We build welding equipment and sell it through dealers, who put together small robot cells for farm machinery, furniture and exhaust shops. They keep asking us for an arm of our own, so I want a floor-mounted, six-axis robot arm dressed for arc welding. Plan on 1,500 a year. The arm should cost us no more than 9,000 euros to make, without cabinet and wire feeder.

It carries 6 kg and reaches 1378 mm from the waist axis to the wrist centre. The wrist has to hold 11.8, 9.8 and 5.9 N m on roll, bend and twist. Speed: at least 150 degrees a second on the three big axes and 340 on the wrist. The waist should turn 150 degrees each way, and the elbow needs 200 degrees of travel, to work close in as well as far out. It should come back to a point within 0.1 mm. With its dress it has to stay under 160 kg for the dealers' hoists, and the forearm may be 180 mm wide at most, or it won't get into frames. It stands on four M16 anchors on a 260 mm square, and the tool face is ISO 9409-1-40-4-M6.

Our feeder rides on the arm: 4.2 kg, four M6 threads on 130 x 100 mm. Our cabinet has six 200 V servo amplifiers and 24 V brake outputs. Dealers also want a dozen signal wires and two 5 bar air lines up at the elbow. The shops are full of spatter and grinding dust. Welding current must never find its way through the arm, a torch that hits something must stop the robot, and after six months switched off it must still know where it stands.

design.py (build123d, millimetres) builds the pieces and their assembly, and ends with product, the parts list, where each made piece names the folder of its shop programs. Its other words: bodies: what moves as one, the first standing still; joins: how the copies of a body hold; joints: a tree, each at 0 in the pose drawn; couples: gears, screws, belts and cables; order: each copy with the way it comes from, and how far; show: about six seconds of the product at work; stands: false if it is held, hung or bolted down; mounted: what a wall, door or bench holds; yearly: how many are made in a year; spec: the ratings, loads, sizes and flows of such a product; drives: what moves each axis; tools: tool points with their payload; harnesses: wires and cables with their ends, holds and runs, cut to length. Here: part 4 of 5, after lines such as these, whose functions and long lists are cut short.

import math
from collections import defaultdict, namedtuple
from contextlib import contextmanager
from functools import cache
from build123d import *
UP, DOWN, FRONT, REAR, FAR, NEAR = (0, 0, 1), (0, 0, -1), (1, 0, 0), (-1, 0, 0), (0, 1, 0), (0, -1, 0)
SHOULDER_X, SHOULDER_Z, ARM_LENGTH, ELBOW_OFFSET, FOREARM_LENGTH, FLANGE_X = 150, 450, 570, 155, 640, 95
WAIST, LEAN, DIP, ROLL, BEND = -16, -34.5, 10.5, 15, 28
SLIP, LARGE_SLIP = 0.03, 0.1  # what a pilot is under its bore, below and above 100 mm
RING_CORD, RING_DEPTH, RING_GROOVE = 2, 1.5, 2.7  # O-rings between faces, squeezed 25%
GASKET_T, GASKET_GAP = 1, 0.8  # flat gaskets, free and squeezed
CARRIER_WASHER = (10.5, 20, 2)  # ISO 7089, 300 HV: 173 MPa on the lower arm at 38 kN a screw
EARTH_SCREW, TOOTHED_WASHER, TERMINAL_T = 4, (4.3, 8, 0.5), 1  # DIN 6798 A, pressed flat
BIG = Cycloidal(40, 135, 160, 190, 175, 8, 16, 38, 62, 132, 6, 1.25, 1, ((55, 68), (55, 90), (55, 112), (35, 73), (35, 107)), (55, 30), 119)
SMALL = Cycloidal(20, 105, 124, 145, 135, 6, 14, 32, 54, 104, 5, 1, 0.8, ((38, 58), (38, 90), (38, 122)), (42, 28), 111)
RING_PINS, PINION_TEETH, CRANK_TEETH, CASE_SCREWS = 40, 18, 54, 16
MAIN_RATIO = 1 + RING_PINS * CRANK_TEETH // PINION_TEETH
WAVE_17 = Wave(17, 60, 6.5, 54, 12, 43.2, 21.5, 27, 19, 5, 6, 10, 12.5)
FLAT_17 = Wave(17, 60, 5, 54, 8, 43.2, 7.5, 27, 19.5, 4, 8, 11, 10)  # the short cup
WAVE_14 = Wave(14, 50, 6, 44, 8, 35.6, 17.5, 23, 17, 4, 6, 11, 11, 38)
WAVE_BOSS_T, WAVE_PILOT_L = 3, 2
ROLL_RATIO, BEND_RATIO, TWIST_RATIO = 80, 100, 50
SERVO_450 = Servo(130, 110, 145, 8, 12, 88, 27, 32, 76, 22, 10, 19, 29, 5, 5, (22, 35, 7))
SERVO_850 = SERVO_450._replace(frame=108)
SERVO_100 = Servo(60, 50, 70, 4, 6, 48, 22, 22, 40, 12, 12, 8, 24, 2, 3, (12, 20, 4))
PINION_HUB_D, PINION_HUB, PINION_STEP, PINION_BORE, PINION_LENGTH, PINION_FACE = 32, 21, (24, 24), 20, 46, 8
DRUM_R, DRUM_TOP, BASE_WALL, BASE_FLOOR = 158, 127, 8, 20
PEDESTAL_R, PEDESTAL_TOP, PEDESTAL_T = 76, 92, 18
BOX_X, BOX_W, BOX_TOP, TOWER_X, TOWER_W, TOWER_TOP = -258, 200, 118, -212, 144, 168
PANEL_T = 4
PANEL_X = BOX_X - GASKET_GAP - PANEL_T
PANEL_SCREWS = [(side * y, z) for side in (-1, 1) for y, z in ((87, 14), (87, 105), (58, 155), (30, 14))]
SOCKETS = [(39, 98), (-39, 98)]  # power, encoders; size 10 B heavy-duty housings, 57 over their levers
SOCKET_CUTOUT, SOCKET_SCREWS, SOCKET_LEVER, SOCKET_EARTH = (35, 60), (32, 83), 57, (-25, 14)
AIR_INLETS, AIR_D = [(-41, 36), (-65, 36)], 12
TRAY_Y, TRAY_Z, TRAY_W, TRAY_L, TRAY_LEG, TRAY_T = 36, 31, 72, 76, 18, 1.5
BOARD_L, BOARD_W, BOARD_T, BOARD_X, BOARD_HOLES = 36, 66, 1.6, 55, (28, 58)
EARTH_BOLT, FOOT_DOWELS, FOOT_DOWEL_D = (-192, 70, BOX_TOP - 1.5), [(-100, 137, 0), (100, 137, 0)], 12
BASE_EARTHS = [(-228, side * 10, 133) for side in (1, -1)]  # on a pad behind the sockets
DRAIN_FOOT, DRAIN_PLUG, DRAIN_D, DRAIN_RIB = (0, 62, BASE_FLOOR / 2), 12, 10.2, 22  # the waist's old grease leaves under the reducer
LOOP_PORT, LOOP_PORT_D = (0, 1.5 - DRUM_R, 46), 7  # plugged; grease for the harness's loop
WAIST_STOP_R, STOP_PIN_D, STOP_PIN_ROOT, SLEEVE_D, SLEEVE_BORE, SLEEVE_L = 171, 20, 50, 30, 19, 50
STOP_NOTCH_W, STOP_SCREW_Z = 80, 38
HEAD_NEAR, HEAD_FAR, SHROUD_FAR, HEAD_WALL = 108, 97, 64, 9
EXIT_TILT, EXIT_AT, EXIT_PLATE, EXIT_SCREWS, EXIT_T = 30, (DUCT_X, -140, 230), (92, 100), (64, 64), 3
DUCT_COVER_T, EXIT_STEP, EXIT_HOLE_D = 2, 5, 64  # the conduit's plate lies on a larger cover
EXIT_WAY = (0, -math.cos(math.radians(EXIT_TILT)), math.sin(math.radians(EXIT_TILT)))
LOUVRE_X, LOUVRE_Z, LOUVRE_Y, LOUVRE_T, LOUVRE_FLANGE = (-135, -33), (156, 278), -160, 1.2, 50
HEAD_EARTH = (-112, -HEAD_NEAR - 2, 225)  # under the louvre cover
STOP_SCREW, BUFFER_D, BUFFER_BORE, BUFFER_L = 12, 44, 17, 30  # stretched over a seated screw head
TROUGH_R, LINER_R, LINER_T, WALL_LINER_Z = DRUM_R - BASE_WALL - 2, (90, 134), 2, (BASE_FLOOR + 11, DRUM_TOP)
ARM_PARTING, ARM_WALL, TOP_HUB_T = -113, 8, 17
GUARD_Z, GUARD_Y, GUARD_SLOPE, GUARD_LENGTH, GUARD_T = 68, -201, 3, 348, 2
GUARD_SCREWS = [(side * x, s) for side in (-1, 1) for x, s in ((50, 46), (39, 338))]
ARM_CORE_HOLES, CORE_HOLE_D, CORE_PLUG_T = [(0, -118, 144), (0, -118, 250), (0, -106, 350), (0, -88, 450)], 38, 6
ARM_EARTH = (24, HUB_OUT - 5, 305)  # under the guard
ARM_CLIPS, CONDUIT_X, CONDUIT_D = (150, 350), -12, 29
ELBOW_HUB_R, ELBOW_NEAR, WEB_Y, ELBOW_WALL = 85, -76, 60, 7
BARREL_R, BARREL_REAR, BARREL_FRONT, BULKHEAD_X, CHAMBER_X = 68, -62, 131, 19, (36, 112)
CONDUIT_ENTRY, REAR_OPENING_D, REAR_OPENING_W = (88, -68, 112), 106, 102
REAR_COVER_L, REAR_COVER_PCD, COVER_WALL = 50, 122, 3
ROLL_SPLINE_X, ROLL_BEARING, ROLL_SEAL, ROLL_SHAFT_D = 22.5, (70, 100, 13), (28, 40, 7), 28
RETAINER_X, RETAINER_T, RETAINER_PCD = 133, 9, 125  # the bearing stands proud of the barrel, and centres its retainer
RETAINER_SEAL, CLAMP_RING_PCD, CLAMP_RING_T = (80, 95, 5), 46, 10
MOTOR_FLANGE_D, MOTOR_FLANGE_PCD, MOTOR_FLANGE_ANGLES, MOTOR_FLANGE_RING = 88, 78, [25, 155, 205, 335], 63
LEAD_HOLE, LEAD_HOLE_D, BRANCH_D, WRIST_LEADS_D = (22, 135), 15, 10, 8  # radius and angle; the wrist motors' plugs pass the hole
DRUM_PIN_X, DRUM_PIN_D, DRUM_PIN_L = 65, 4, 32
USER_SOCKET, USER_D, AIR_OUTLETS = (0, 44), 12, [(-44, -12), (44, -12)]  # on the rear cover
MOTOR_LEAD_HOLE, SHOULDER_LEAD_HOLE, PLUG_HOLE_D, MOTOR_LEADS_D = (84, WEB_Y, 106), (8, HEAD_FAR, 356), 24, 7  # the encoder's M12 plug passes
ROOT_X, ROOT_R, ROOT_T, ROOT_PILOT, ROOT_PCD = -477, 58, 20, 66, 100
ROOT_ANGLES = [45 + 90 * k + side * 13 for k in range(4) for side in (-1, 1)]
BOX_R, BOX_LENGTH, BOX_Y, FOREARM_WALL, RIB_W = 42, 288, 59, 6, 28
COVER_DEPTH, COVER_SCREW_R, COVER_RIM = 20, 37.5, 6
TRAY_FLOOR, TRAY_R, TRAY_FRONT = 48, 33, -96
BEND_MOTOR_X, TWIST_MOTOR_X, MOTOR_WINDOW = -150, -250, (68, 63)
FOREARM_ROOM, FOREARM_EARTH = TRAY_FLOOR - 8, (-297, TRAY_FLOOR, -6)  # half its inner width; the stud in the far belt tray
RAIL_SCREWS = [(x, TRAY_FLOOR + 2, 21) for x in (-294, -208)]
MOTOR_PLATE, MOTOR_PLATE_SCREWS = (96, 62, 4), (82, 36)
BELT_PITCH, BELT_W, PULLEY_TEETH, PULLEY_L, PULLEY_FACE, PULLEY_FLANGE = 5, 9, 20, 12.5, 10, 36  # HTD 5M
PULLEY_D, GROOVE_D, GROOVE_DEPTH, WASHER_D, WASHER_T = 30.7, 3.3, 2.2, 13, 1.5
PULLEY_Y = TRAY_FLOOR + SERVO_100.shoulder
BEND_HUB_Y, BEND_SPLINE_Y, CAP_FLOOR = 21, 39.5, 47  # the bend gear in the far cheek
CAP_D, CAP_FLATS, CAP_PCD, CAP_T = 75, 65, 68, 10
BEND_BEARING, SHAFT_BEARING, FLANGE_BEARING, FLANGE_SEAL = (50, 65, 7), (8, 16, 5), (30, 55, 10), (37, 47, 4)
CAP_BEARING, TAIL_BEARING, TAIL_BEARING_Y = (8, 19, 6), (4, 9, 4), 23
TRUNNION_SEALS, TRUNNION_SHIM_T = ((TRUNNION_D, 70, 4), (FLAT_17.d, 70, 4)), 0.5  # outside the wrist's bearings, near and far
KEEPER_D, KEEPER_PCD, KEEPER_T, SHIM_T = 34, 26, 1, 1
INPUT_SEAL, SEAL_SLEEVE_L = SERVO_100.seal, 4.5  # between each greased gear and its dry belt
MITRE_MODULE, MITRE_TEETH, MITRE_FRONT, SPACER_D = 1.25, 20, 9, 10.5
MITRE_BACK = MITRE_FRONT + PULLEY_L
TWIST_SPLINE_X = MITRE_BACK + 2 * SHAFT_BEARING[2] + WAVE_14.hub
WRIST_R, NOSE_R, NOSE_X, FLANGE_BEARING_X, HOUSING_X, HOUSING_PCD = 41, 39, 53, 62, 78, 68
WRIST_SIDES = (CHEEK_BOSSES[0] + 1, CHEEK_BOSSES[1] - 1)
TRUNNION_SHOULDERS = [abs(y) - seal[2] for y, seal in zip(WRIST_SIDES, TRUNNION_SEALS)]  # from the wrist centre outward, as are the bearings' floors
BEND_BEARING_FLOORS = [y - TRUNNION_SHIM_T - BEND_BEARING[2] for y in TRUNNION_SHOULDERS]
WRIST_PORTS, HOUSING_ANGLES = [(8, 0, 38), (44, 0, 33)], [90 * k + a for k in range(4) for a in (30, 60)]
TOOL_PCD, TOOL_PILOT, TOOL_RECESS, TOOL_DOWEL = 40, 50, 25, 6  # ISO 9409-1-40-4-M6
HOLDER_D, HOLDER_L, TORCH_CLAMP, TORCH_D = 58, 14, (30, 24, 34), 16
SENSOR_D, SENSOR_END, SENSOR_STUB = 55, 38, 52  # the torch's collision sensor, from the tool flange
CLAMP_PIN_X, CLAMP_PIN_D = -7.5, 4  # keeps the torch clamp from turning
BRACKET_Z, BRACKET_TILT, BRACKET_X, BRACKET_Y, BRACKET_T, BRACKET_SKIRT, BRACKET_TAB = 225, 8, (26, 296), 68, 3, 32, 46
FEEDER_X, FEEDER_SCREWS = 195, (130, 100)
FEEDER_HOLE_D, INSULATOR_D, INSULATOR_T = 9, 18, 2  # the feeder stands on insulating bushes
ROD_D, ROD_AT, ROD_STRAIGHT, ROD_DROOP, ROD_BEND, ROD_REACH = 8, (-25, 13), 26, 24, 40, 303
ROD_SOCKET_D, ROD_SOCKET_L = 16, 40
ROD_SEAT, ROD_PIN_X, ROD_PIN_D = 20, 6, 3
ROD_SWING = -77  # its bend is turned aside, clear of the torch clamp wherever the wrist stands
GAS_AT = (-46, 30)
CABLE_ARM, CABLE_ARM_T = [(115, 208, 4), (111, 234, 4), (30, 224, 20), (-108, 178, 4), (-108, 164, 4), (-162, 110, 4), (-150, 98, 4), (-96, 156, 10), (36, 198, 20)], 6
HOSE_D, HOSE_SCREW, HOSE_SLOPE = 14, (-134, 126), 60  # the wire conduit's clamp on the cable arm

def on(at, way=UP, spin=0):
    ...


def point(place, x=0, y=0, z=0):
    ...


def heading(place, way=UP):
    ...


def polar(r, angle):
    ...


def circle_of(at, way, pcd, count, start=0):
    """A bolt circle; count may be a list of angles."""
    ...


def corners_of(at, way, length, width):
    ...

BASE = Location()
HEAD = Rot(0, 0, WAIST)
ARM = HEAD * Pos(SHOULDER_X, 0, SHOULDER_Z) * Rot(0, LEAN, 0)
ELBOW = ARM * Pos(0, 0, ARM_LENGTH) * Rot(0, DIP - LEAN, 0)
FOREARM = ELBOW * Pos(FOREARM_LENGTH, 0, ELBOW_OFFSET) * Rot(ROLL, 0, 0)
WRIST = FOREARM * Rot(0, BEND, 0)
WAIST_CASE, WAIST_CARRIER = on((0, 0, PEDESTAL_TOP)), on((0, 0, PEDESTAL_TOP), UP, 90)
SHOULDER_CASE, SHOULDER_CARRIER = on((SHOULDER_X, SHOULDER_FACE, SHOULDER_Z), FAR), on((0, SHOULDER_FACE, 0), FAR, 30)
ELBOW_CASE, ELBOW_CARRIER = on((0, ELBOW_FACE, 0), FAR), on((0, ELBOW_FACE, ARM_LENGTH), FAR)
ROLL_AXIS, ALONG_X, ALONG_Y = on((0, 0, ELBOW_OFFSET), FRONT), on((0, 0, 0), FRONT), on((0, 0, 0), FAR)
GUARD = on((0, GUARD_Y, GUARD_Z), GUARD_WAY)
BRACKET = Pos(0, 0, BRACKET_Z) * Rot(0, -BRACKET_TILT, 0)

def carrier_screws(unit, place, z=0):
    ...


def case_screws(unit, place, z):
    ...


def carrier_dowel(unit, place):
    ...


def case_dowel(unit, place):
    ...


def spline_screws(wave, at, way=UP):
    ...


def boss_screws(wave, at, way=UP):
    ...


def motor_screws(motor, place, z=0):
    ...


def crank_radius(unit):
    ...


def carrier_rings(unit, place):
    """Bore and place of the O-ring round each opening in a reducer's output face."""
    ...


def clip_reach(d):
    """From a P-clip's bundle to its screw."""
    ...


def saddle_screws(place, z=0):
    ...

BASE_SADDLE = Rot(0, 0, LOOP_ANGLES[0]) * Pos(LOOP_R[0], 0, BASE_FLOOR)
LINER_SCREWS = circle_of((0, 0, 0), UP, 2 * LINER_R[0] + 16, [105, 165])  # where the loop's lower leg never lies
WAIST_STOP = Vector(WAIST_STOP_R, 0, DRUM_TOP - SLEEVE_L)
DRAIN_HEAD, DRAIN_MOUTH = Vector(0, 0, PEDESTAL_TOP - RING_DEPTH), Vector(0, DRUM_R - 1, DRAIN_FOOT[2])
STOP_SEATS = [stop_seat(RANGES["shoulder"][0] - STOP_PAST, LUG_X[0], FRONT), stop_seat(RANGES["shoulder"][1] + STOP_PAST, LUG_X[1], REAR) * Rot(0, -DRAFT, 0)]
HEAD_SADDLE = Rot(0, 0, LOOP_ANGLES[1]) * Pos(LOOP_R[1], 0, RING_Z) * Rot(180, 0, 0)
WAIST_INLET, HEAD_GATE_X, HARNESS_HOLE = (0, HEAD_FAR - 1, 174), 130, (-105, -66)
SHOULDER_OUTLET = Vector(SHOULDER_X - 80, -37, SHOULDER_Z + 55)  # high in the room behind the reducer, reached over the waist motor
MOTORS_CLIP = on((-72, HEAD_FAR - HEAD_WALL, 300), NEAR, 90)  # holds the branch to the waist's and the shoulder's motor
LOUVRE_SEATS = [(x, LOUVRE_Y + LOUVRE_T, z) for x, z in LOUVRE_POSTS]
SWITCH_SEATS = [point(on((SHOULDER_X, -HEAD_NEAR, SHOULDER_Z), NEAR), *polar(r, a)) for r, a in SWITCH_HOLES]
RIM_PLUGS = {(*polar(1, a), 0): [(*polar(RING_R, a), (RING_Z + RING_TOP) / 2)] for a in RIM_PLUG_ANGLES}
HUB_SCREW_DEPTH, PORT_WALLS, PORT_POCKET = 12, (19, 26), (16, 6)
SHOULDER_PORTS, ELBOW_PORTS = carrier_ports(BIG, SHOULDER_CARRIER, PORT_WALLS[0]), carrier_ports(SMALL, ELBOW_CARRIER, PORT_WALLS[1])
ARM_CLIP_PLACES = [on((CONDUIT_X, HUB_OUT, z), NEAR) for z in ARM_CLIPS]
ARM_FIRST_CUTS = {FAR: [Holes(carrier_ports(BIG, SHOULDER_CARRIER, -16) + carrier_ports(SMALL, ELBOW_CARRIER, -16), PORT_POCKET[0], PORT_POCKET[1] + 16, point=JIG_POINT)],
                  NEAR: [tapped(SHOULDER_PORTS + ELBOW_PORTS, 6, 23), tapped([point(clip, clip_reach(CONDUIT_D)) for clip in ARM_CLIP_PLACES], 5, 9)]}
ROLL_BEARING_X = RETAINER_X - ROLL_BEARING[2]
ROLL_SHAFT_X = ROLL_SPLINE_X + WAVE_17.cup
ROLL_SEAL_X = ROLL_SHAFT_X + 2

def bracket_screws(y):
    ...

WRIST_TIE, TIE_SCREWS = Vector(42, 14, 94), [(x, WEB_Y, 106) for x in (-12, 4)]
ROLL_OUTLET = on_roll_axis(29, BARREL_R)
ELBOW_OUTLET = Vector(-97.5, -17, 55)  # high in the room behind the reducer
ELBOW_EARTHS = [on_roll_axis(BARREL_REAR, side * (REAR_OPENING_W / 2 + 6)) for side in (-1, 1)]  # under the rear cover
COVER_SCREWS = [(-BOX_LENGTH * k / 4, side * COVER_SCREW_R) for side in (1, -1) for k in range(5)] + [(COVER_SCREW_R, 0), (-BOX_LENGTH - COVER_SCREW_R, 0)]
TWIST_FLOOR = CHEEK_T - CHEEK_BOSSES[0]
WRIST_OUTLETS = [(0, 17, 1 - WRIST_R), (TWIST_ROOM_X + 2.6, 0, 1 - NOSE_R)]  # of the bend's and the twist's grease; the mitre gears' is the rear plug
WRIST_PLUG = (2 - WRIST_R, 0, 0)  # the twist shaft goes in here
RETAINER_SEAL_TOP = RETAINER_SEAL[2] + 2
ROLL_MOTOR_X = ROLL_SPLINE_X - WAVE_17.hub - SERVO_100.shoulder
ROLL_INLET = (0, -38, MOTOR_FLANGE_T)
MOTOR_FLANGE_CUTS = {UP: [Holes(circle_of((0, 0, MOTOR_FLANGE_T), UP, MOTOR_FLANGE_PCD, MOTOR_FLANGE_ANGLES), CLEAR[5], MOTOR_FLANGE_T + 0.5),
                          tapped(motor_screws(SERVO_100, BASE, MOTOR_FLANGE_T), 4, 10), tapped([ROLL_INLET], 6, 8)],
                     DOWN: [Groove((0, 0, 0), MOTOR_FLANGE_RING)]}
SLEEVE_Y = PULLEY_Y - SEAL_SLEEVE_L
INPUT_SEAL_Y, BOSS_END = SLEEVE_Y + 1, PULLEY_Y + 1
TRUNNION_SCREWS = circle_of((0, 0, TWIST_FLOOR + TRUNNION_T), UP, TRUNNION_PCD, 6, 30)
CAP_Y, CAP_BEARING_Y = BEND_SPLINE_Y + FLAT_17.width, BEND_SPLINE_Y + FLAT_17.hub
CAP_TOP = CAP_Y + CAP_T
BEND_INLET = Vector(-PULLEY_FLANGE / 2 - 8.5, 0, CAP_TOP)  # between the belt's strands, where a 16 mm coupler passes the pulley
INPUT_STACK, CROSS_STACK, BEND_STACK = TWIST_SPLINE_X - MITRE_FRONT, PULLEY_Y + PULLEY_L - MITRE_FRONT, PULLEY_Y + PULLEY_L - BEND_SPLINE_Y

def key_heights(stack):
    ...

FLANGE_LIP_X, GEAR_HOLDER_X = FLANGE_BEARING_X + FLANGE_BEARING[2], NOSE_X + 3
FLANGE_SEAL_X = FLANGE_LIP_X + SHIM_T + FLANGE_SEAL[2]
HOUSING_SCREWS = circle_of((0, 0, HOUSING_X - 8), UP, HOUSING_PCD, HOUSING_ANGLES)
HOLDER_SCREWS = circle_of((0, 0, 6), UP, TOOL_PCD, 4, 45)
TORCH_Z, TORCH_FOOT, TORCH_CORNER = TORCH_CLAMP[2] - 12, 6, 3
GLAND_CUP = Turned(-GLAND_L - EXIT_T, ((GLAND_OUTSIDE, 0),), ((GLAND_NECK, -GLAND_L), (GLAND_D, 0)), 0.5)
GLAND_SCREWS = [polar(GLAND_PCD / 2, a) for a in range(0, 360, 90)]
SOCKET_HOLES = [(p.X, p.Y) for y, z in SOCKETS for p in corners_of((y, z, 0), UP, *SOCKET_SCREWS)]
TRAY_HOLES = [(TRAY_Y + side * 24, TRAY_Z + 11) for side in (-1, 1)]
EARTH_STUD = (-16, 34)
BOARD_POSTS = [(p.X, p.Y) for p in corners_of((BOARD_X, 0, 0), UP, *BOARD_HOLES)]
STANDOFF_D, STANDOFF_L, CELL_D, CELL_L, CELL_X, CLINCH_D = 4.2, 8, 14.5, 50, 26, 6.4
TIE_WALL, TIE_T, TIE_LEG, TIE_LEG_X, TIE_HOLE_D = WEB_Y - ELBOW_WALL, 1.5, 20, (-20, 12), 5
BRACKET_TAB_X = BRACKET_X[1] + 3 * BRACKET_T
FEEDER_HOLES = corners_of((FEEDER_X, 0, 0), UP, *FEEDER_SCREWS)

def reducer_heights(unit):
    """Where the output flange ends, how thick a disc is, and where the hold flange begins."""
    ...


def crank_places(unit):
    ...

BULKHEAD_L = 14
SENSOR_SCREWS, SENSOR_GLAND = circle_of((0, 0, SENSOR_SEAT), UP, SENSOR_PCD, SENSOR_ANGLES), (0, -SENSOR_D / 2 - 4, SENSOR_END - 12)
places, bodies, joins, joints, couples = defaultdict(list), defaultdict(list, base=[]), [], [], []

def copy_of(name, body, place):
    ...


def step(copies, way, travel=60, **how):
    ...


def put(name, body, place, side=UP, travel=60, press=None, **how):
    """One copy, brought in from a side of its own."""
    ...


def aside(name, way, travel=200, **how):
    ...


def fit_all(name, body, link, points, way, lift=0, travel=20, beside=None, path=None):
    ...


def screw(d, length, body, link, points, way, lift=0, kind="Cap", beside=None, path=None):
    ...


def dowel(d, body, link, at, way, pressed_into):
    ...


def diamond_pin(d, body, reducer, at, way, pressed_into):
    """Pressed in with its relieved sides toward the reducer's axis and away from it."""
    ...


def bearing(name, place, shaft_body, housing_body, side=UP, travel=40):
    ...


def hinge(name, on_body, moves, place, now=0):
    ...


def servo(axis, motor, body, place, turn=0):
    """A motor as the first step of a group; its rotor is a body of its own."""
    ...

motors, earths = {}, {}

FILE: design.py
def cycloidal(axis, unit, housing, case_body, case, carrier_body, carrier, sense):
    """A reducer, bolted into its seat. sense: 1 if the axis turns the case, -1 if the carrier. Gives the first crank, and the pinion's angle on the case."""
    name, (low, thick, high) = f"Reducer {unit.size}", reducer_heights(unit)
    lead = heading(carrier.inverse() * case, FRONT)
    angle = math.degrees(math.atan2(lead.Y, lead.X))
    phase, cranks = RING_PINS * angle, [f"{axis} crank {k}" for k in (1, 2)]
    diamond_pin(6, case_body, case, case_dowel(unit, BASE), DOWN, housing)
    with aside(f"{axis} reducer", heading(case, DOWN), 90):
        parts = [copy_of(f"{name} case", case_body, case), copy_of(f"{name} carrier", carrier_body, carrier)]
        for crank, at in zip(cranks, crank_places(unit)):
            parts.append(copy_of(f"{name} crank", crank, carrier * Pos(*at) * Rot(0, 0, phase)))
            hinge(crank, carrier_body, crank, carrier * Pos(*at, low))
        for letter, z, turn in (("A", low + 0.1, 0), ("B", high - 0.1 - thick, 180)):
            wheel, centre = f"{axis} disc {letter}", carrier * Pos(*polar(unit.throw, phase + turn), z)
            parts.append(copy_of(f"{name} disc {letter}", wheel, centre * Rot(0, 0, turn)))
            hinge(wheel, cranks[0], wheel, centre * Pos(crank_radius(unit), 0, thick / 2))  # it orbits on both cranks, and is hinged on the first
            couples.append({"follows": wheel, "drive": axis, "ratio": -sense * RING_PINS, "between": [parts[-1], parts[sense < 0]], "unit": True})
        for crank, part in zip(cranks, parts[2:]):
            couples.append({"follows": crank, "drive": f"{axis} disc A", "ratio": -1, "between": [part, parts[4]], "unit": True})
        step(parts, None)
        put(f"{name} seal ring", case_body, case * Pos(0, 0, unit.back + 5.4), travel=50)
    screw(unit.screw, 35 if unit is BIG else 30, case_body, case, case_screws(unit, BASE, unit.front), DOWN)
    return parts[2], -MAIN_RATIO * angle


def main_motor(axis, motor, unit, body, case, crank, turn, spin, screws_path=None, **way_in):
    """spin: how far its sockets are turned."""
    place, rotor = case * on((0, 0, unit.motor), DOWN, spin), f"{axis} rotor"
    turn = -spin - turn
    with aside(f"{axis} motor", None if way_in else heading(case), 160, **way_in):
        servo(axis, motor, body, place, turn)
        put(f"O-ring {motor.pilot}", body, place * Pos(0, 0, RING_DEPTH / 2))
        pinion = put("Main pinion" if unit is BIG else "Elbow pinion", rotor, place * on((0, 0, motor.shoulder), UP, turn))
        screw(5, 40, rotor, place, [(0, 0, motor.shoulder + PINION_LENGTH)], UP)
    screw(8, 25, body, place, motor_screws(motor, BASE), DOWN, motor.plate, path=screws_path)
    # 54 to 18 teeth, and one turn in 40 more as the cranks' carrier turns against the motor's case
    couples.append({"follows": rotor, "drive": f"{axis} crank 1", "ratio": MAIN_RATIO / RING_PINS, "between": [pinion, crank]})


def carrier_seat(unit, body, carrier, casting):
    """The O-rings and the dowel on the face that a reducer's carrier is bolted to."""
    step([copy_of(f"O-ring {bore}", body, at * Pos(0, 0, -RING_DEPTH / 2)) for bore, at in carrier_rings(unit, carrier)], heading(carrier))
    diamond_pin(8, body, carrier, carrier_dowel(unit, BASE), UP, casting)


def bolt_to_arm(unit, carrier, grip, length):
    fit_all("Carrier washer", "lower arm", ARM, carrier_screws(unit, carrier), NEAR, grip)
    screw(10, length, "lower arm", ARM, carrier_screws(unit, carrier), NEAR, grip + CARRIER_WASHER[2], "Painted cap")


def input_seal(body, side, housing):
    put("Input seal", "forearm", side * on((0, 0, INPUT_SEAL_Y + INPUT_SEAL[2]), DOWN), DOWN, press=housing)
    put("Seal sleeve", body, side * Pos(0, 0, SLEEVE_Y))


def gasket(name, body, face):
    put(name, body, face * Pos(0, 0, (GASKET_GAP - GASKET_T) / 2))


def keeper(body, place):
    put("Bearing keeper", body, place)
    screw(3, 6, body, place, circle_of((0, 0, KEEPER_T), UP, KEEPER_PCD, 3, 90), UP, kind="Button")


def clip(name, d, body, place, length=10):
    made = put(name, body, place, travel=30)
    screw(5, length, body, place, [(clip_reach(d), 0, 2)], UP)
    return made


def saddle(body, place):
    made = put("Harness clip", body, place, travel=30)
    screw(5, 12, body, place, saddle_screws(BASE, 2), UP)
    return made


def bolted_clip(name, d, body, place, wall, path=None):
    """Its screw comes through the wall."""
    made, = fit_all(name, body, place, [(0, 0, 0)], UP, path=path)
    screw(5, 16 if wall < 8 else 20, body, place, [(clip_reach(d), 0, -wall)], DOWN, kind="Painted button")
    fit_all("Nut M5", body, place, [(clip_reach(d), 0, 2)], UP, path=path)
    return made


def earth_stud(name, body, link, at, way, out, length=10):
    """A screw of its own for one earth lead; out is the way that the lead leaves."""
    fit_all("Toothed washer", body, link, [at], way)
    stud, = screw(EARTH_SCREW, length, body, link, [at], way, TOOTHED_WASHER[2] + TERMINAL_T)
    earths[name] = {"on": stud, "by": f"ring M{EARTH_SCREW}", "at": list(point(link * on(at, way), z=TOOTHED_WASHER[2])),
                    "out": list(heading(link, out).normalized()), "row": list(heading(link, way))}


def bulkhead(name, body, place, wall):
    fitting = put(name, body, place, travel=30)
    put("Panel nut", body, place * on((0, 0, -wall), DOWN), travel=16)
    return fitting


def end_screw(washer, body, place):
    put(washer, body, place, travel=20)
    screw(3, 8, body, place, [(0, 0, WASHER_T)], UP, kind="Button")


def shaft_key(body, place, z, shaft):
    put("Key 2", body, place * on((SHAFT_BEARING[0] / 2 - 1.2, 0, z), FRONT), None, press=shaft, path=[list(heading(place, FRONT) * 3), list(heading(place) * 80)])


hinge("waist", "base", "head", WAIST_CASE, WAIST)
hinge("shoulder", "head", "lower arm", ARM * SHOULDER_CARRIER, LEAN)
hinge("elbow", "lower arm", "elbow housing", ELBOW * ELBOW_CASE, DIP - LEAN)
hinge("roll", "elbow housing", "forearm", ELBOW * ROLL_AXIS * Pos(0, 0, BARREL_FRONT), ROLL)
hinge("bend", "forearm", "wrist", FOREARM * ALONG_Y, BEND)
hinge("twist", "wrist", "flange", WRIST * ALONG_X * Pos(0, 0, FLANGE_LIP_X))

# Base and turning head
base = put("Base", "base", BASE, None)
pin = put("Stop pin", "base", Pos(WAIST_STOP), travel=110)
screw(6, 8, "base", BASE, [(WAIST_STOP_R + (STOP_PIN_D - SLIP) / 2, 0, STOP_SCREW_Z)], FRONT, 8, "Set")
put("Stop sleeve", "base", Pos(WAIST_STOP), press=pin)
put("Earth washer", "base", Pos(*EARTH_BOLT), travel=20)
screw(6, 8, "base", BASE, [EARTH_BOLT], UP, 1.6)  # takes the site's earth lead, on bare iron
screw(DRAIN_PLUG, 12, "base", BASE, [DRAIN_MOUTH], FAR, kind="Plug")
carrier_seat(BIG, "base", WAIST_CARRIER, base)
put("Coil liner", "base", Pos(0, 0, BASE_FLOOR), travel=120)
screw(5, 10, "base", BASE, LINER_SCREWS, UP, BASE_FLOOR + LINER_T)
liner = put("Wall liner", "base", BASE, travel=120, press=base)  # sprung in with its ends butted, and keyed by the plug's tip
screw(6, 10, "base", BASE, [LOOP_PORT], NEAR, kind="Plug")
# The arm harness is greased, and clamped to base and head while the head hangs above; it is then led on link by link.
base_clip = saddle("base", BASE_SADDLE)
for name, at in zip(("main_earth", "base_earth"), BASE_EARTHS):
    earth_stud(name, "base", BASE, at, REAR, DOWN)
with aside("turning head", UP, 120):
    head = put("Turning head", "head", HEAD, None)
    crank = cycloidal("waist", BIG, head, "head", HEAD * WAIST_CASE, "base", WAIST_CARRIER, 1)
    head_clip = saddle("head", HEAD * HEAD_SADDLE)
screw(10, 35, "base", BASE, carrier_screws(BIG, WAIST_CARRIER), DOWN, PEDESTAL_T)
THROUGH_WINDOW = [list(heading(HEAD, (-4, 10, 0))), [0, 0, 450]]
main_motor("waist", SERVO_450, BIG, "head", HEAD * WAIST_CASE, *crank, 180, [[0, 0, 110], *THROUGH_WINDOW], path=[[0, 0, 24], *THROUGH_WINDOW])
crank = cycloidal("shoulder", BIG, head, "head", HEAD * SHOULDER_CASE, "lower arm", ARM * SHOULDER_CARRIER, -1)
main_motor("shoulder", SERVO_850, BIG, "head", HEAD * SHOULDER_CASE, *crank, 0)
for seat in STOP_SEATS:
    stop_screw, = screw(STOP_SCREW, 20, "head", HEAD * seat, [(0, 0, 0)], UP, kind="Painted cap")
    put("Stop buffer", "head", HEAD * seat, travel=20, press=stop_screw)
screw(8, 8, "head", HEAD, SWITCH_SEATS, NEAR, kind="Plug")
for way, at in RIM_PLUGS.items():
    screw(6, 8, "head", HEAD, at, way, kind="Plug")
screw(8, 8, "head", HEAD, [SHOULDER_OUTLET], REAR, kind="Plug")
fit_all("Grease nipple", "head", HEAD, [WAIST_INLET], FAR)
motors_clip = bolted_clip("Branch clip", BRANCH_D, "head", HEAD * MOTORS_CLIP, HEAD_WALL, [list(heading(HEAD, move)) for move in ((0, -14, 0), (20, 0, 0), (0, 0, 200))])
shoulder_bush = put("Motor lead bush", "head", HEAD * on(SHOULDER_LEAD_HOLE, FAR), press=head)
put("Duct cover", "head", HEAD * on(EXIT_AT, EXIT_WAY))
EXIT = HEAD * on(EXIT_AT, EXIT_WAY) * Pos(0, 0, DUCT_COVER_T)
with aside("conduit plate", heading(EXIT), 60):
    put("Conduit plate", "head", EXIT, None)
    exit_bush = put("Conduit bush", "head", EXIT, DOWN)
    put("Gland cup", "head", EXIT, DOWN)
    screw(3, 20, "head", EXIT, GLAND_SCREWS, DOWN, -GLAND_CUP.start)
screw(6, 16, "head", EXIT, corners_of((0, 0, EXIT_T), UP, *EXIT_SCREWS), UP, kind="Button")

# Lower arm
with aside("lower arm", heading(ARM, NEAR), 120):
    beam = put("Lower arm", "lower arm", ARM, None)
    joins += [[plug, beam, "press"] for plug in fit_all("Core plug", "lower arm", ARM, ARM_CORE_HOLES, FAR, -CORE_PLUG_T / 2)]
    carrier_seat(BIG, "lower arm", ARM * SHOULDER_CARRIER, beam)
    carrier_seat(SMALL, "lower arm", ARM * ELBOW_CARRIER, beam)
bolt_to_arm(BIG, SHOULDER_CARRIER, HUB_SCREW_DEPTH, 30)
arm_clips = [clip("Conduit clip", CONDUIT_D, "lower arm", ARM * place) for place in ARM_CLIP_PLACES]

# Elbow housing; the harness is led through it while both ends of the barrel are open
with aside("elbow", heading(ELBOW, FAR), 120):
    housing = put("Elbow housing", "elbow housing", ELBOW, None)
    crank = cycloidal("elbow", SMALL, housing, "elbow housing", ELBOW * ELBOW_CASE, "lower arm", ARM * ELBOW_CARRIER, 1)
    main_motor("elbow", SERVO_450, SMALL, "elbow housing", ELBOW * ELBOW_CASE, *crank, -90)
bolt_to_arm(SMALL, ELBOW_CARRIER, TOP_HUB_T, 35)
fit_all("Grease nipple", "lower arm", ARM, [SHOULDER_PORTS[0], ELBOW_PORTS[0]], NEAR)
screw(6, 8, "lower arm", ARM, [SHOULDER_PORTS[1], ELBOW_PORTS[1]], NEAR, kind="Plug")
screw(8, 8, "elbow housing", ELBOW, [ELBOW_OUTLET], REAR, kind="Plug")
ENTRY = ELBOW * on(CONDUIT_ENTRY, NEAR)
entry_bush = put("Conduit bush", "elbow housing", ENTRY)
put("Gland ring", "elbow housing", ENTRY)
screw(3, 12, "elbow housing", ENTRY, GLAND_SCREWS, UP, EXIT_T, "Painted button")
motor_bush = put("Motor lead bush", "elbow housing", ELBOW * on(MOTOR_LEAD_HOLE, FAR), press=housing)

# Roll drive; the wrist harness is tied and wound on the shaft's drum on the bench, and its tail goes ahead under the bulkhead and is tied to its bracket from behind
ROLL_FIXED, ROLL_MOVING = ELBOW * ROLL_AXIS, ELBOW * ROLL_AXIS * Rot(0, 0, ROLL)
put("Roll seal", "elbow housing", ROLL_FIXED * on((0, 0, ROLL_SEAL_X + ROLL_SEAL[2]), DOWN), travel=130, press=housing)
with aside("roll shaft", heading(ROLL_FIXED), 110):
    shaft = put("Roll shaft", "forearm", ROLL_MOVING, None)
    with aside("roll retainer", heading(ROLL_FIXED, DOWN), 110):
        retainer = put("Roll retainer", "elbow housing", ROLL_FIXED * Pos(0, 0, RETAINER_X), None)
        put("Retainer seal", "elbow housing", ROLL_FIXED * on((0, 0, RETAINER_X + RETAINER_SEAL_TOP), DOWN), press=retainer)
    bearing("Roll bearing", ROLL_FIXED * Pos(0, 0, ROLL_BEARING_X), "forearm", "elbow housing", DOWN, 100)
    put("Roll clamp ring", "forearm", ROLL_MOVING * Pos(0, 0, ROLL_BEARING_X - CLAMP_RING_T), DOWN, 90)
    screw(5, 25, "forearm", ROLL_MOVING, circle_of((0, 0, RETAINER_X + 2), UP, CLAMP_RING_PCD, 4), UP)
    drum = put("Coil drum", "forearm", ROLL_MOVING, DOWN)
    pin = put("Drum pin", "forearm", ROLL_MOVING * on((DRUM_PIN_L / 2, 0, DRUM_PIN_X), REAR), press=shaft)
    joins.append([pin, drum, "press"])
    shaft_bush = put("Lead bush", "forearm", ROLL_MOVING * Pos(*polar(*LEAD_HOLE), RETAINER_X + 2), press=shaft)
# The retainer bears on the bearing's ring alone: its screws are tightened crosswise, in steps, to 2 N m.
screw(4, 20, "elbow housing", ROLL_FIXED, circle_of((0, 0, RETAINER_X), UP, RETAINER_PCD, 8, 22.5), UP, RETAINER_T)
with aside("tie bracket", None, path=[list(heading(ELBOW, move)) for move in ((0, -30, 0), (0, 0, 14), (-130, 0, 0))]):
    tie_bracket = put("Tie bracket", "elbow housing", ELBOW, None)
    joins += [[nut, tie_bracket, "press"] for nut in fit_all("Clinch nut", "elbow housing", ELBOW, TIE_SCREWS, NEAR, ELBOW_WALL + TIE_T)]
tie_screws = screw(5, 12, "elbow housing", ELBOW, TIE_SCREWS, FAR, kind="Painted button")
ROLL_SET = on((0, 0, ROLL_SPLINE_X), DOWN)
flexspline = put("Roll flexspline", "forearm", ROLL_MOVING * ROLL_SET, travel=120)
screw(WAVE_17.boss_screw, 10, "forearm", ROLL_MOVING, boss_screws(WAVE_17, (0, 0, ROLL_SHAFT_X)), DOWN, WAVE_BOSS_T)
put("Roll circular spline", "elbow housing", ROLL_FIXED * ROLL_SET, travel=100)
screw(3, 12, "elbow housing", ROLL_FIXED * ROLL_SET, spline_screws(WAVE_17, (0, 0, WAVE_17.width)), UP)
FLANGE_PLACE = ROLL_FIXED * on((0, 0, BULKHEAD_X), DOWN)
with aside("roll motor flange", heading(FLANGE_PLACE), 100):
    put("Roll motor flange", "elbow housing", FLANGE_PLACE, None)
    put(f"O-ring {MOTOR_FLANGE_RING}", "elbow housing", FLANGE_PLACE * Pos(0, 0, RING_DEPTH / 2), DOWN)
    fit_all("Grease nipple", "elbow housing", FLANGE_PLACE, [ROLL_INLET], UP)
screw(5, 30, "elbow housing", FLANGE_PLACE, MOTOR_FLANGE_CUTS[UP][0].at, UP)
ROLL_MOTOR = ROLL_FIXED * on((0, 0, ROLL_MOTOR_X), UP, 90)
with aside("roll motor", heading(ROLL_FIXED, DOWN), 110):
    servo("roll", SERVO_100, "elbow housing", ROLL_MOTOR)
    put(f"O-ring {SERVO_100.pilot}", "elbow housing", ROLL_MOTOR * Pos(0, 0, RING_DEPTH / 2))
    generator = put("Roll wave generator", "roll rotor", ROLL_FIXED * Rot(0, 0, 90) * ROLL_SET, DOWN)
    end_screw("End washer", "roll rotor", ROLL_FIXED * Pos(0, 0, ROLL_SPLINE_X))
screw(4, 14, "elbow housing", ROLL_MOTOR, motor_screws(SERVO_100, BASE), DOWN, SERVO_100.plate)
screw(6, 8, "elbow housing", ELBOW, [ROLL_OUTLET], FAR, kind="Plug")
couples.append({"follows": "roll rotor", "drive": "roll", "ratio": -ROLL_RATIO, "between": [generator, flexspline], "unit": True})

# Forearm and wrist
NOSE_AXIS, FAR_SIDE, NEAR_SIDE = WRIST * ALONG_X, FOREARM * ALONG_Y, FOREARM * on((0, 0, 0), NEAR)
CROSS_SHAFT = WRIST * on((0, 0, 0), NEAR, 180 / MITRE_TEETH)
BELT_DRIVES = [("bend", FAR_SIDE, BEND_MOTOR_X, "bend input"), ("twist", NEAR_SIDE, TWIST_MOTOR_X, "cross shaft")]

with aside("forearm", heading(FOREARM, FRONT), 30):
    forearm = put("Forearm", "forearm", FOREARM, None)
    dowel(6, "forearm", FOREARM, (ROOT_X, ROOT_PCD / 2, 0), REAR, forearm)
    with aside("lead rail", None, path=[list(heading(FOREARM, move)) for move in ((0, -15, -22), (-300, 0, 0))]):
        rail = put("Lead rail", "forearm", FOREARM, None)
        joins += [[nut, rail, "press"] for nut in fit_all("Clinch nut", "forearm", FOREARM, [(x, FOREARM_ROOM, z) for x, _, z in RAIL_SCREWS], NEAR, TIE_T)]
    screw(5, 16, "forearm", FOREARM, RAIL_SCREWS, FAR)
    with aside("wrist", heading(FOREARM, FRONT), 110):
        wrist = put("Wrist body", "wrist", WRIST, None)
        for k in (0, 1):
            rings = bearing("Shaft bearing", NOSE_AXIS * Pos(0, 0, MITRE_BACK + k * SHAFT_BEARING[2]), "twist input", "wrist", travel=50)
            joins.append([rings[1], wrist, "press"])
        keeper("wrist", NOSE_AXIS * Pos(0, 0, TWIST_SPLINE_X - WAVE_14.hub))
        driven_gear = put("Mitre gear", "twist input", NOSE_AXIS, None, path=[list(heading(WRIST, REAR) * 12), list(heading(WRIST, NEAR) * 60)])
        with aside("twist shaft", heading(WRIST, REAR), 90):
            shaft = put("Input shaft", "twist input", NOSE_AXIS * Pos(0, 0, MITRE_FRONT), None)
            shaft_key("twist input", NOSE_AXIS * Pos(0, 0, MITRE_FRONT), key_heights(INPUT_STACK)[0], shaft)
        shaft_key("twist input", NOSE_AXIS * Pos(0, 0, MITRE_FRONT), key_heights(INPUT_STACK)[1], shaft)
        TWIST_SET = NOSE_AXIS * on((0, 0, TWIST_SPLINE_X), DOWN)
        generator = put("Twist wave generator", "twist input", TWIST_SET, DOWN)
        end_screw("End washer", "twist input", NOSE_AXIS * Pos(0, 0, TWIST_SPLINE_X))
        dowel(CLAMP_PIN_D, "wrist", NOSE_AXIS, (HOUSING_PCD / 2, 0, NOSE_X), UP, wrist)
        with aside("tool flange", heading(NOSE_AXIS), 50):
            housing = put("Flange housing", "wrist", NOSE_AXIS, None)
            put("Flange seal", "wrist", NOSE_AXIS * on((0, 0, FLANGE_SEAL_X), DOWN), press=housing)
            with aside("flange and dowel", heading(NOSE_AXIS), 60):  # pressed while the bare flange lies on the anvil
                flange = put("Tool flange", "flange", NOSE_AXIS, None)
                dowel(TOOL_DOWEL, "flange", NOSE_AXIS, (0, TOOL_PCD / 2, FLANGE_X), UP, flange)
            put("Flange shim", "flange", NOSE_AXIS * Pos(0, 0, FLANGE_LIP_X), DOWN)
            bearing("Flange bearing", NOSE_AXIS * Pos(0, 0, FLANGE_BEARING_X), "flange", "wrist", DOWN)
            put("Bearing clamp disc", "flange", NOSE_AXIS * on((0, 0, FLANGE_BEARING_X), DOWN))
            flexspline = put("Twist flexspline", "flange", TWIST_SET)
            screw(WAVE_14.boss_screw, 12, "flange", TWIST_SET, boss_screws(WAVE_14, (0, 0, -WAVE_14.cup)), UP, WAVE_BOSS_T)
            put("Gear holder", "wrist", NOSE_AXIS, DOWN)
            put("Twist circular spline", "wrist", TWIST_SET)
            screw(3, 12, "wrist", TWIST_SET, spline_screws(WAVE_14, (0, 0, WAVE_14.width)), UP, kind="Button")
        screw(4, 25, "wrist", NOSE_AXIS, HOUSING_SCREWS, UP)
        screw(12, 12, "wrist", WRIST, [WRIST_PLUG], REAR, kind="Plug")
        fit_all("Grease nipple", "wrist", WRIST, WRIST_PORTS, UP)
        screw(6, 8, "wrist", WRIST, WRIST_OUTLETS, DOWN, kind="Plug")
        for name, side, y, floor in zip(("Near", "Far"), (NEAR_SIDE, FAR_SIDE), WRIST_SIDES, BEND_BEARING_FLOORS):
            rings = bearing("Bend bearing", side * Pos(0, 0, floor), "forearm", "wrist")
            joins.append([rings[1], wrist, "press"])
            put(f"{name} wrist seal", "wrist", side * on((0, 0, abs(y)), DOWN), DOWN, press=wrist)
    hinge("twist input", "wrist", "twist input", NOSE_AXIS * Pos(0, 0, MITRE_BACK))
    couples.append({"follows": "twist input", "drive": "twist", "ratio": -TWIST_RATIO, "between": [generator, flexspline], "unit": True})

    with aside("twist trunnion", heading(NEAR_SIDE), 70):
        trunnion = put("Twist trunnion", "forearm", NEAR_SIDE, None)
        rings = bearing("Shaft bearing", NEAR_SIDE * Pos(0, 0, MITRE_BACK), "cross shaft", "forearm", DOWN)
        joins.append([rings[1], trunnion, "press"])
        with aside("cross shaft", heading(NEAR_SIDE, DOWN), 70):
            shaft = put("Cross shaft", "cross shaft", CROSS_SHAFT * Pos(0, 0, MITRE_FRONT), None)
            shaft_key("cross shaft", CROSS_SHAFT * Pos(0, 0, MITRE_FRONT), key_heights(CROSS_STACK)[0], shaft)
            driving_gear = put("Mitre gear", "cross shaft", CROSS_SHAFT, travel=70)
        put("Bearing spacer", "cross shaft", NEAR_SIDE * Pos(0, 0, MITRE_BACK + SHAFT_BEARING[2]))
        bearing("Shaft bearing", NEAR_SIDE * Pos(0, 0, SLEEVE_Y - SHAFT_BEARING[2]), "cross shaft", "forearm")
        input_seal("cross shaft", NEAR_SIDE, trunnion)
        put("Trunnion shim", "forearm", NEAR_SIDE * Pos(0, 0, TRUNNION_SHOULDERS[0] - TRUNNION_SHIM_T), DOWN)
        shaft_key("cross shaft", CROSS_SHAFT * Pos(0, 0, MITRE_FRONT), key_heights(CROSS_STACK)[1], shaft)
    screw(3, 14, "forearm", NEAR_SIDE, TRUNNION_SCREWS, UP)
    # The cross shaft runs in the forearm's trunnion, but its angle is counted from the wrist, as the mitre gears see it;
    # the twist motor also makes up the bend's angle, which its belt's couple leaves out
    hinge("cross shaft", "wrist", "cross shaft", NEAR_SIDE * Pos(0, 0, TWIST_FLOOR))
    couples.append({"follows": "cross shaft", "drive": "twist input", "ratio": -1, "between": [driving_gear, driven_gear]})

    BEND_SET = FAR_SIDE * Pos(0, 0, BEND_SPLINE_Y)
    BEND_CUP = WRIST * ALONG_Y * Pos(0, 0, BEND_SPLINE_Y)
    with aside("bend trunnion", heading(FAR_SIDE), 60):
        put("Bend trunnion", "forearm", FAR_SIDE, None)
        put("Trunnion shim", "forearm", FAR_SIDE * Pos(0, 0, TRUNNION_SHOULDERS[1] - TRUNNION_SHIM_T), DOWN)
    put("Bend hub", "wrist", WRIST * ALONG_Y)
    flexspline = put("Bend flexspline", "wrist", BEND_CUP)
    screw(FLAT_17.boss_screw, 20, "wrist", BEND_CUP, boss_screws(FLAT_17, (0, 0, -FLAT_17.cup)), UP, WAVE_BOSS_T)
    put("Bend circular spline", "forearm", BEND_SET)
    with aside("bend input", heading(FAR_SIDE), 50):
        shaft = put("Bend shaft", "bend input", BEND_SET, None)
        rings = bearing("Tail bearing", FAR_SIDE * Pos(0, 0, TAIL_BEARING_Y), "bend input", "wrist", DOWN)
        joins.append([rings[0], shaft, "press"])
        shaft_key("bend input", BEND_SET, key_heights(BEND_STACK)[0], shaft)
        generator = put("Bend wave generator", "bend input", BEND_SET)
        with aside("bend input cap", heading(FAR_SIDE), 50):
            cap = put("Bend input cap", "forearm", FAR_SIDE, None)
            rings = bearing("Cap bearing", FAR_SIDE * Pos(0, 0, CAP_BEARING_Y), "bend input", "forearm", DOWN)
            joins.append([rings[1], cap, "press"])
            keeper("forearm", FAR_SIDE * on((0, 0, CAP_BEARING_Y), DOWN))
            fit_all("Grease nipple", "forearm", FAR_SIDE, [BEND_INLET], UP)
        input_seal("bend input", FAR_SIDE, cap)
        shaft_key("bend input", BEND_SET, key_heights(BEND_STACK)[1], shaft)
    screw(3, 20, "forearm", FAR_SIDE, spline_screws(FLAT_17, (0, 0, CAP_TOP)), UP)
    screw(4, 16, "forearm", FAR_SIDE, circle_of((0, 0, CAP_TOP), UP, CAP_PCD, 4, 45), UP)
    hinge("bend input", "forearm", "bend input", FAR_SIDE * Pos(0, 0, CAP_BEARING_Y))
    couples.append({"follows": "bend input", "drive": "bend", "ratio": -BEND_RATIO, "between": [generator, flexspline], "unit": True})

    for axis, side, x, driven in BELT_DRIVES:
        place, rotor = side * Pos(x, 0, TRAY_FLOOR), f"{axis} rotor"
        with aside(f"{axis} motor", heading(side), 130):
            servo(axis, SERVO_100, "forearm", place)
            put("Motor plate", "forearm", place)
            screw(4, 10, "forearm", place, motor_screws(SERVO_100, BASE), DOWN, SERVO_100.plate)
            driver = put("Pulley", rotor, side * Pos(x, 0, PULLEY_Y))
        screw(4, 10, "forearm", place, corners_of((0, 0, MOTOR_PLATE[2]), UP, *MOTOR_PLATE_SCREWS), UP)
        follower = put("Pulley", driven, (CROSS_SHAFT if axis == "twist" else side) * Pos(0, 0, PULLEY_Y))
        couples.append({"follows": rotor, "drive": driven, "between": [driver, follower], "belt": f"{axis.title()} belt-1"})
for side, angles in ((UP, ROOT_ANGLES[:4]), (DOWN, ROOT_ANGLES[4:])):
    screw(6, 30, "forearm", FOREARM, circle_of((ROOT_X, 0, 0), FRONT, ROOT_PCD, angles), FRONT, ROOT_T, "Painted cap", side)

# Earth leads and covers, once the harness is in
earth_stud("head_earth", "head", HEAD, HEAD_EARTH, NEAR, FRONT)
earth_stud("arm_earth", "lower arm", ARM, ARM_EARTH, NEAR, DOWN)
for name, at in zip(("elbow_earth", "wrist_earth"), ELBOW_EARTHS):
    earth_stud(name, "elbow housing", ELBOW, at, REAR, (0, -at.Y, -60))
earth_stud("forearm_earth", "forearm", FOREARM, FOREARM_EARTH, FAR, (1, 0, 1))
PANEL = on((PANEL_X, 0, 0), FRONT)
TRAY = Pos(BOX_X - GASKET_GAP, TRAY_Y, TRAY_Z)
CELL_CLIP = TRAY * on((CELL_X, 0, TRAY_T), UP, 180)
gasket("Connector gasket", "base", on((BOX_X, 0, 0), REAR, 180))
with aside("connector plate", REAR, 110):
    put("Connector plate", "base", PANEL, None)
    sockets = fit_all("Controller socket", "base", PANEL, SOCKETS, DOWN)
    screw(4, 8, "base", PANEL, SOCKET_HOLES, DOWN, 4)
    air_inlets = [bulkhead("Air fitting", "base", PANEL * on(at, DOWN), PANEL_T) for at in AIR_INLETS]
    earth_stud("plate_earth", "base", PANEL, (*EARTH_STUD, PANEL_T), UP, FAR, 6)
    tray = put("Battery tray", "base", TRAY, FRONT)
    screw(4, 6, "base", PANEL, TRAY_HOLES, UP, PANEL_T + TRAY_T)
    joins += [[post, tray, "press"] for post in step([copy_of("Standoff", "base", TRAY * Pos(*at)) for at in BOARD_POSTS], DOWN, 20)]
    put("Clinch nut", "base", CELL_CLIP * on((clip_reach(CELL_D), 0, -TRAY_T), DOWN), travel=15, press=tray)
    cell_clip = clip("Battery clip", CELL_D, "base", CELL_CLIP, 8)
    joins.append([put("Battery", "base", CELL_CLIP * on((0, -CELL_L / 2, CELL_D / 2 + 2), FAR)), cell_clip, "clamp"])
    put("Battery board", "base", TRAY * Pos(BOARD_X, 0, STANDOFF_L), travel=20)
    screw(3, 6, "base", TRAY, BOARD_POSTS, UP, STANDOFF_L + BOARD_T, "Button")
screw(5, 12, "base", PANEL, PANEL_SCREWS, DOWN, kind="Painted button")
put("Louvre cover", "head", HEAD * on((0, LOUVRE_Y + LOUVRE_T, 0), NEAR))
screw(5, 10, "head", HEAD, LOUVRE_SEATS, NEAR, LOUVRE_T, "Painted button")
put("Conduit guard", "lower arm", ARM * GUARD)
screw(5, 12, "lower arm", ARM * GUARD, GUARD_SCREWS, UP, GUARD_T, "Painted button")
REAR_COVER = ROLL_FIXED * on((0, 0, BARREL_REAR), DOWN)
OUTLETS = [REAR_COVER * Pos(y, -z, REAR_COVER_L) for y, z in [USER_SOCKET] + AIR_OUTLETS]
with aside("rear cover", heading(REAR_COVER), 70):
    put("Rear cover", "elbow housing", REAR_COVER, None)
    outlets = [bulkhead(name, "elbow housing", place, COVER_WALL) for name, place in zip(("User socket", "Air fitting", "Air fitting"), OUTLETS)]
screw(4, 14, "elbow housing", REAR_COVER, circle_of((0, 0, COVER_RIM), UP, REAR_COVER_PCD, 4, 45), UP, kind="Painted cap")
for axis, side, x, driven in BELT_DRIVES:
    put(f"{axis.title()} belt", "forearm", side * Pos(0, 0, PULLEY_Y + PULLEY_L - PULLEY_FACE / 2), travel=30)
    for body, at in ((f"{axis} rotor", x), (driven, 0)):
        end_screw("Pulley flange", body, side * Pos(at, 0, PULLEY_Y + PULLEY_L))
    gasket("Side gasket", "forearm", side * Pos(0, 0, BOX_Y))
    put("Side cover", "forearm", side * Pos(0, 0, BOX_Y + GASKET_GAP))
    screw(4, 14, "forearm", side, COVER_SCREWS, UP, BOX_Y + GASKET_GAP + COVER_RIM, "Painted cap")

# Welding dress
DRESS = ELBOW * BRACKET
ROD = DRESS * Pos(BRACKET_TAB_X, *ROD_AT) * Rot(ROD_SWING, 0, 0)
GAS, FEEDER = DRESS * on((BRACKET_TAB_X - BRACKET_T, *GAS_AT), REAR), DRESS * Pos(FEEDER_X, 0, INSULATOR_T)
HOSE_CLIP = ELBOW * on((HOSE_SCREW[0], -BRACKET_Y - BRACKET_T, HOSE_SCREW[1]), FAR, 90 - HOSE_SLOPE) * Pos(-clip_reach(HOSE_D), 0)
with aside("feeder", heading(DRESS), 100):
    put("Feeder bracket", "elbow housing", DRESS, None)
    with aside("support rod", heading(DRESS, FRONT), 40):
        socket = put("Rod socket", "elbow housing", ROD * ALONG_X * Rot(0, 0, 90), None)
        rod = put("Support rod", "elbow housing", ROD * Pos(ROD_SOCKET_L - ROD_SEAT, 0), FRONT, 30)
        rod_pin = put("Rod pin", "elbow housing", ROD * Pos(ROD_SOCKET_L - ROD_SEAT + ROD_PIN_X, 0, -ROD_SOCKET_D / 2), travel=20, press=socket)
        joins.append([rod_pin, rod, "press"])
    screw(8, 12, "elbow housing", ROD, [(-BRACKET_T, 0, 0)], REAR)
    gas_fitting = bulkhead("Gas elbow", "elbow housing", GAS, BRACKET_T)
    for way, lift in ((UP, 0), (DOWN, BRACKET_T)):
        fit_all("Insulating bush", "elbow housing", DRESS, FEEDER_HOLES, way, lift)
    put("Wire feeder", "elbow housing", FEEDER)
    screw(6, 16, "elbow housing", DRESS, FEEDER_HOLES, DOWN, BRACKET_T + INSULATOR_T, "Painted button")
put("Cable arm", "elbow housing", ELBOW * on((0, -BRACKET_Y - BRACKET_T, 0), NEAR))
screw(6, 20, "elbow housing", ELBOW, bracket_screws(-BRACKET_Y), NEAR, BRACKET_T + CABLE_ARM_T, "Painted button")
screw(6, 12, "elbow housing", ELBOW, bracket_screws(BRACKET_Y), FAR, BRACKET_T, "Button")
hose_clip = bolted_clip("Hose clip", HOSE_D, "elbow housing", HOSE_CLIP, CABLE_ARM_T)
TOOL = NOSE_AXIS * Pos(0, 0, FLANGE_X)
put("Tool holder", "flange", TOOL)
screw(6, 12, "flange", TOOL, HOLDER_SCREWS, UP, kind="Button")
sensor = put("Collision sensor", "flange", TOOL)
screw(4, 20, "flange", TOOL, SENSOR_SCREWS, UP)
dowel(CLAMP_PIN_D, "flange", TOOL, (CLAMP_PIN_X, 0, SENSOR_STUB), UP, sensor)
put("Torch clamp", "flange", TOOL * Pos(0, 0, SENSOR_STUB))
screw(6, 16, "flange", TOOL, [(0, 0, SENSOR_STUB + TORCH_FOOT)], UP)
screw(6, 8, "flange", TOOL, [(TORCH_CLAMP[0] / 2 + 1, 0, SENSOR_STUB + TORCH_Z)], FRONT, kind="Set")


# ---------------------------------------------------------------- Wiring
# The controller's cabinet holds the supplies with their breaker and fuses, the six amplifiers and the stop circuit, which cuts motor power and drops the brakes.
#   200 V three-phase, from one amplifier an axis: waist and elbow 3.8 A (peak 11), shoulder 7.1 A (17), roll, bend and twist 0.9 A (2.8);
#       power socket -> three PTFE wires -> the motor's power plug, a sealed one on the three motors that stand in the open
#   Protective earth: the power socket's leading contact -> 2.5 mm2 -> a stud in the base. From a second stud a welded splice feeds the connector plate,
#       four motors, and a 1.5 mm2 lead each to head, lower arm and elbow housing; another goes on to the forearm and its two motors, under 0.1 ohm in all.
#   24 V, from one brake output an axis, 0.4 A: power socket -> two wires -> the same plug
#   5 V, 0.15 A an axis, and serial data, from the servo board: signal socket -> two twisted wires and a screened pair an axis -> the encoder's plug;
#       each screen goes to pin 7 of its encoder, the frame's, and in the base to the earth splice and to pin 41 of the signal socket
#   Bend and twist are fed through the wrist harness, which unplugs behind the rear cover and comes out with the roll shaft.
#   3.6 V, 20 uA an axis, from the cell: battery board -> two wires an axis -> the encoder's plug
#   24 V user signals, 0.5 A, and two air lines at 5 bar: connector plate -> rear cover of the elbow
#   Welding current (350 A at 60%), feeder control, wire and gas come from the welding source, outside the arm, as far as the feeder; no torch is fitted.
#   The collision sensor's opening contact, 24 V 20 mA, goes on with the torch cable to the stop circuit. Torch and feeder are insulated from the arm.

def spot(link, *at):
    return list(point(link, *at))


def end(copy, by, link, at, out, **more):
    return {"on": copy, "by": by, "at": spot(link, *at), "out": list(heading(link, out)), **more}


def hold(link, at, along, **by):
    return {**by, "at": spot(link, *at), "along": list(heading(link, along).normalized())}


def in_clip(copy, place, d):
    return hold(place, (0, 0, d / 2 + 2), FAR, by=copy)


def led(link, *points):
    return [spot(link, *p) for p in points]


def coil(link, r, angles, heights):
    """Points of a helix, eight to a turn."""
    count = round(abs(angles[1] - angles[0]) / 45)
    return led(link, *[(*polar(r, angles[0] + (angles[1] - angles[0]) * k / count), heights[0] + (heights[1] - heights[0]) * k / count) for k in range(count + 1)])


def covered(cover, *via):
    return {"via": list(via), "cover": cover}


arm_harness, wrist_harness = ({"name": name, "after": after, "ends": {}, "wires": [], "cables": []} for name, after in (("Arm", liner), ("Wrist", drum)))
ends, wires, cables = (arm_harness[key] for key in ("ends", "wires", "cables"))
for name, copy, at in zip(("power", "signal"), sockets, SOCKETS):
    ends[name] = end(copy, "heavy-duty 42", PANEL, (*at, 8), UP, drawn=copy, keyed="coding pins")
ends["backup"] = {"board": "Battery board-1", "ref": "J3"}
ends["jackets"] = hold(BASE, (-230, 22, 82), NEAR, by="strip")
ends["screens"] = hold(BASE, (-240, -8, 62), DOWN, by="splice")
ends["user"] = end(outlets[0], "M12 17", OUTLETS[0], (0, 0, -BULKHEAD_L), DOWN, drawn=outlets[0])
wires += [[f"USER{k}", f"signal.{24 + k}", f"user.{k}", "AWG26 PTFE flex 600 V white", 0.5] for k in range(1, 17)]
ends["socket_earth"] = end(sockets[0], "ferrule", PANEL * on(SOCKETS[0], DOWN), (0, SOCKET_EARTH[0], -SOCKET_EARTH[1]), DOWN)
ends["earths"] = hold(BASE, (-178, 76, 56), (0.6, -0.7, 0.4), by="splice")
wrist_harness["ends"]["earths"] = hold(FOREARM, (-340, -8, 20), (-1, 0.3, 0.2), by="splice", body="forearm")
for name, stud in earths.items():
    harness, size = wrist_harness if name in ("wrist_earth", "forearm_earth") else arm_harness, 2.5 if name in ("main_earth", "base_earth") else 1.5
    harness["ends"][name] = stud
    harness["wires"].append(["PE", "socket_earth.1" if name == "main_earth" else "earths.1", f"{name}.1", f"{size} mm2 PTFE flex 600 V green-yellow"])
wires += [["SCREEN>PE", "screens.1", "earths.1", "AWG22 PTFE green"], ["SCREEN", "screens.1", "signal.41", "AWG22 PTFE green"]]
for k in (1, 2):
    ends[f"air_in{k}"] = end(air_inlets[k - 1], "fitting", PANEL, (*AIR_INLETS[k - 1], BULKHEAD_L), UP)
    ends[f"air_out{k}"] = end(outlets[k], "fitting", OUTLETS[k], (0, 0, -BULKHEAD_L), DOWN)
    cables.append({"kind": "PU hose 6x4", "d": 6, "from": f"air_in{k}", "to": f"air_out{k}"})
for name, by, x in (("wrist_power", "Micro-Fit 2x5", -14), ("wrist_encoder", "Nano-Fit 2x7", -36)):
    for harness, other, out in ((arm_harness, "Wrist", NEAR), (wrist_harness, "Arm", FAR)):
        harness["ends"][name] = end("Elbow housing-1", by, ELBOW, (x, 6, 95), out, row=list(heading(ELBOW, FRONT)), mates=f"{other}.{name}", after=tie_screws[0])
MOTOR_LEADS = {SERVO_450: ("AWG18", 3.8, "M17 7", "M12 8"), SERVO_850: ("AWG16", 7.1, "M17 7", "M12 8"), SERVO_100: ("AWG22", 0.9, "Micro-Fit 2x3", "Nano-Fit 2x4")}
# The way that each sealed plug points, and the step at which it goes on; its gland clamps the sleeve.
ANGLED_PLUGS = {"waist": (heading(HEAD, FAR), motors_clip), "shoulder": (heading(HEAD, DOWN), shoulder_bush), "elbow": (heading(ELBOW, FRONT), motor_bush)}
DATA_PAIR = {"kind": "1x2x0.14 screened PTFE robot cable", "d": 2.8}
ENCODER_CORES = (("5V", "red", 0.15), ("0V", "black", 0.15), ("DATA+", "blue", 0.02), ("DATA-", "white", 0.02), ("BAT+", "orange", 0.001), ("BAT-", "brown", 0.001), ("SCREEN", "green", 0))
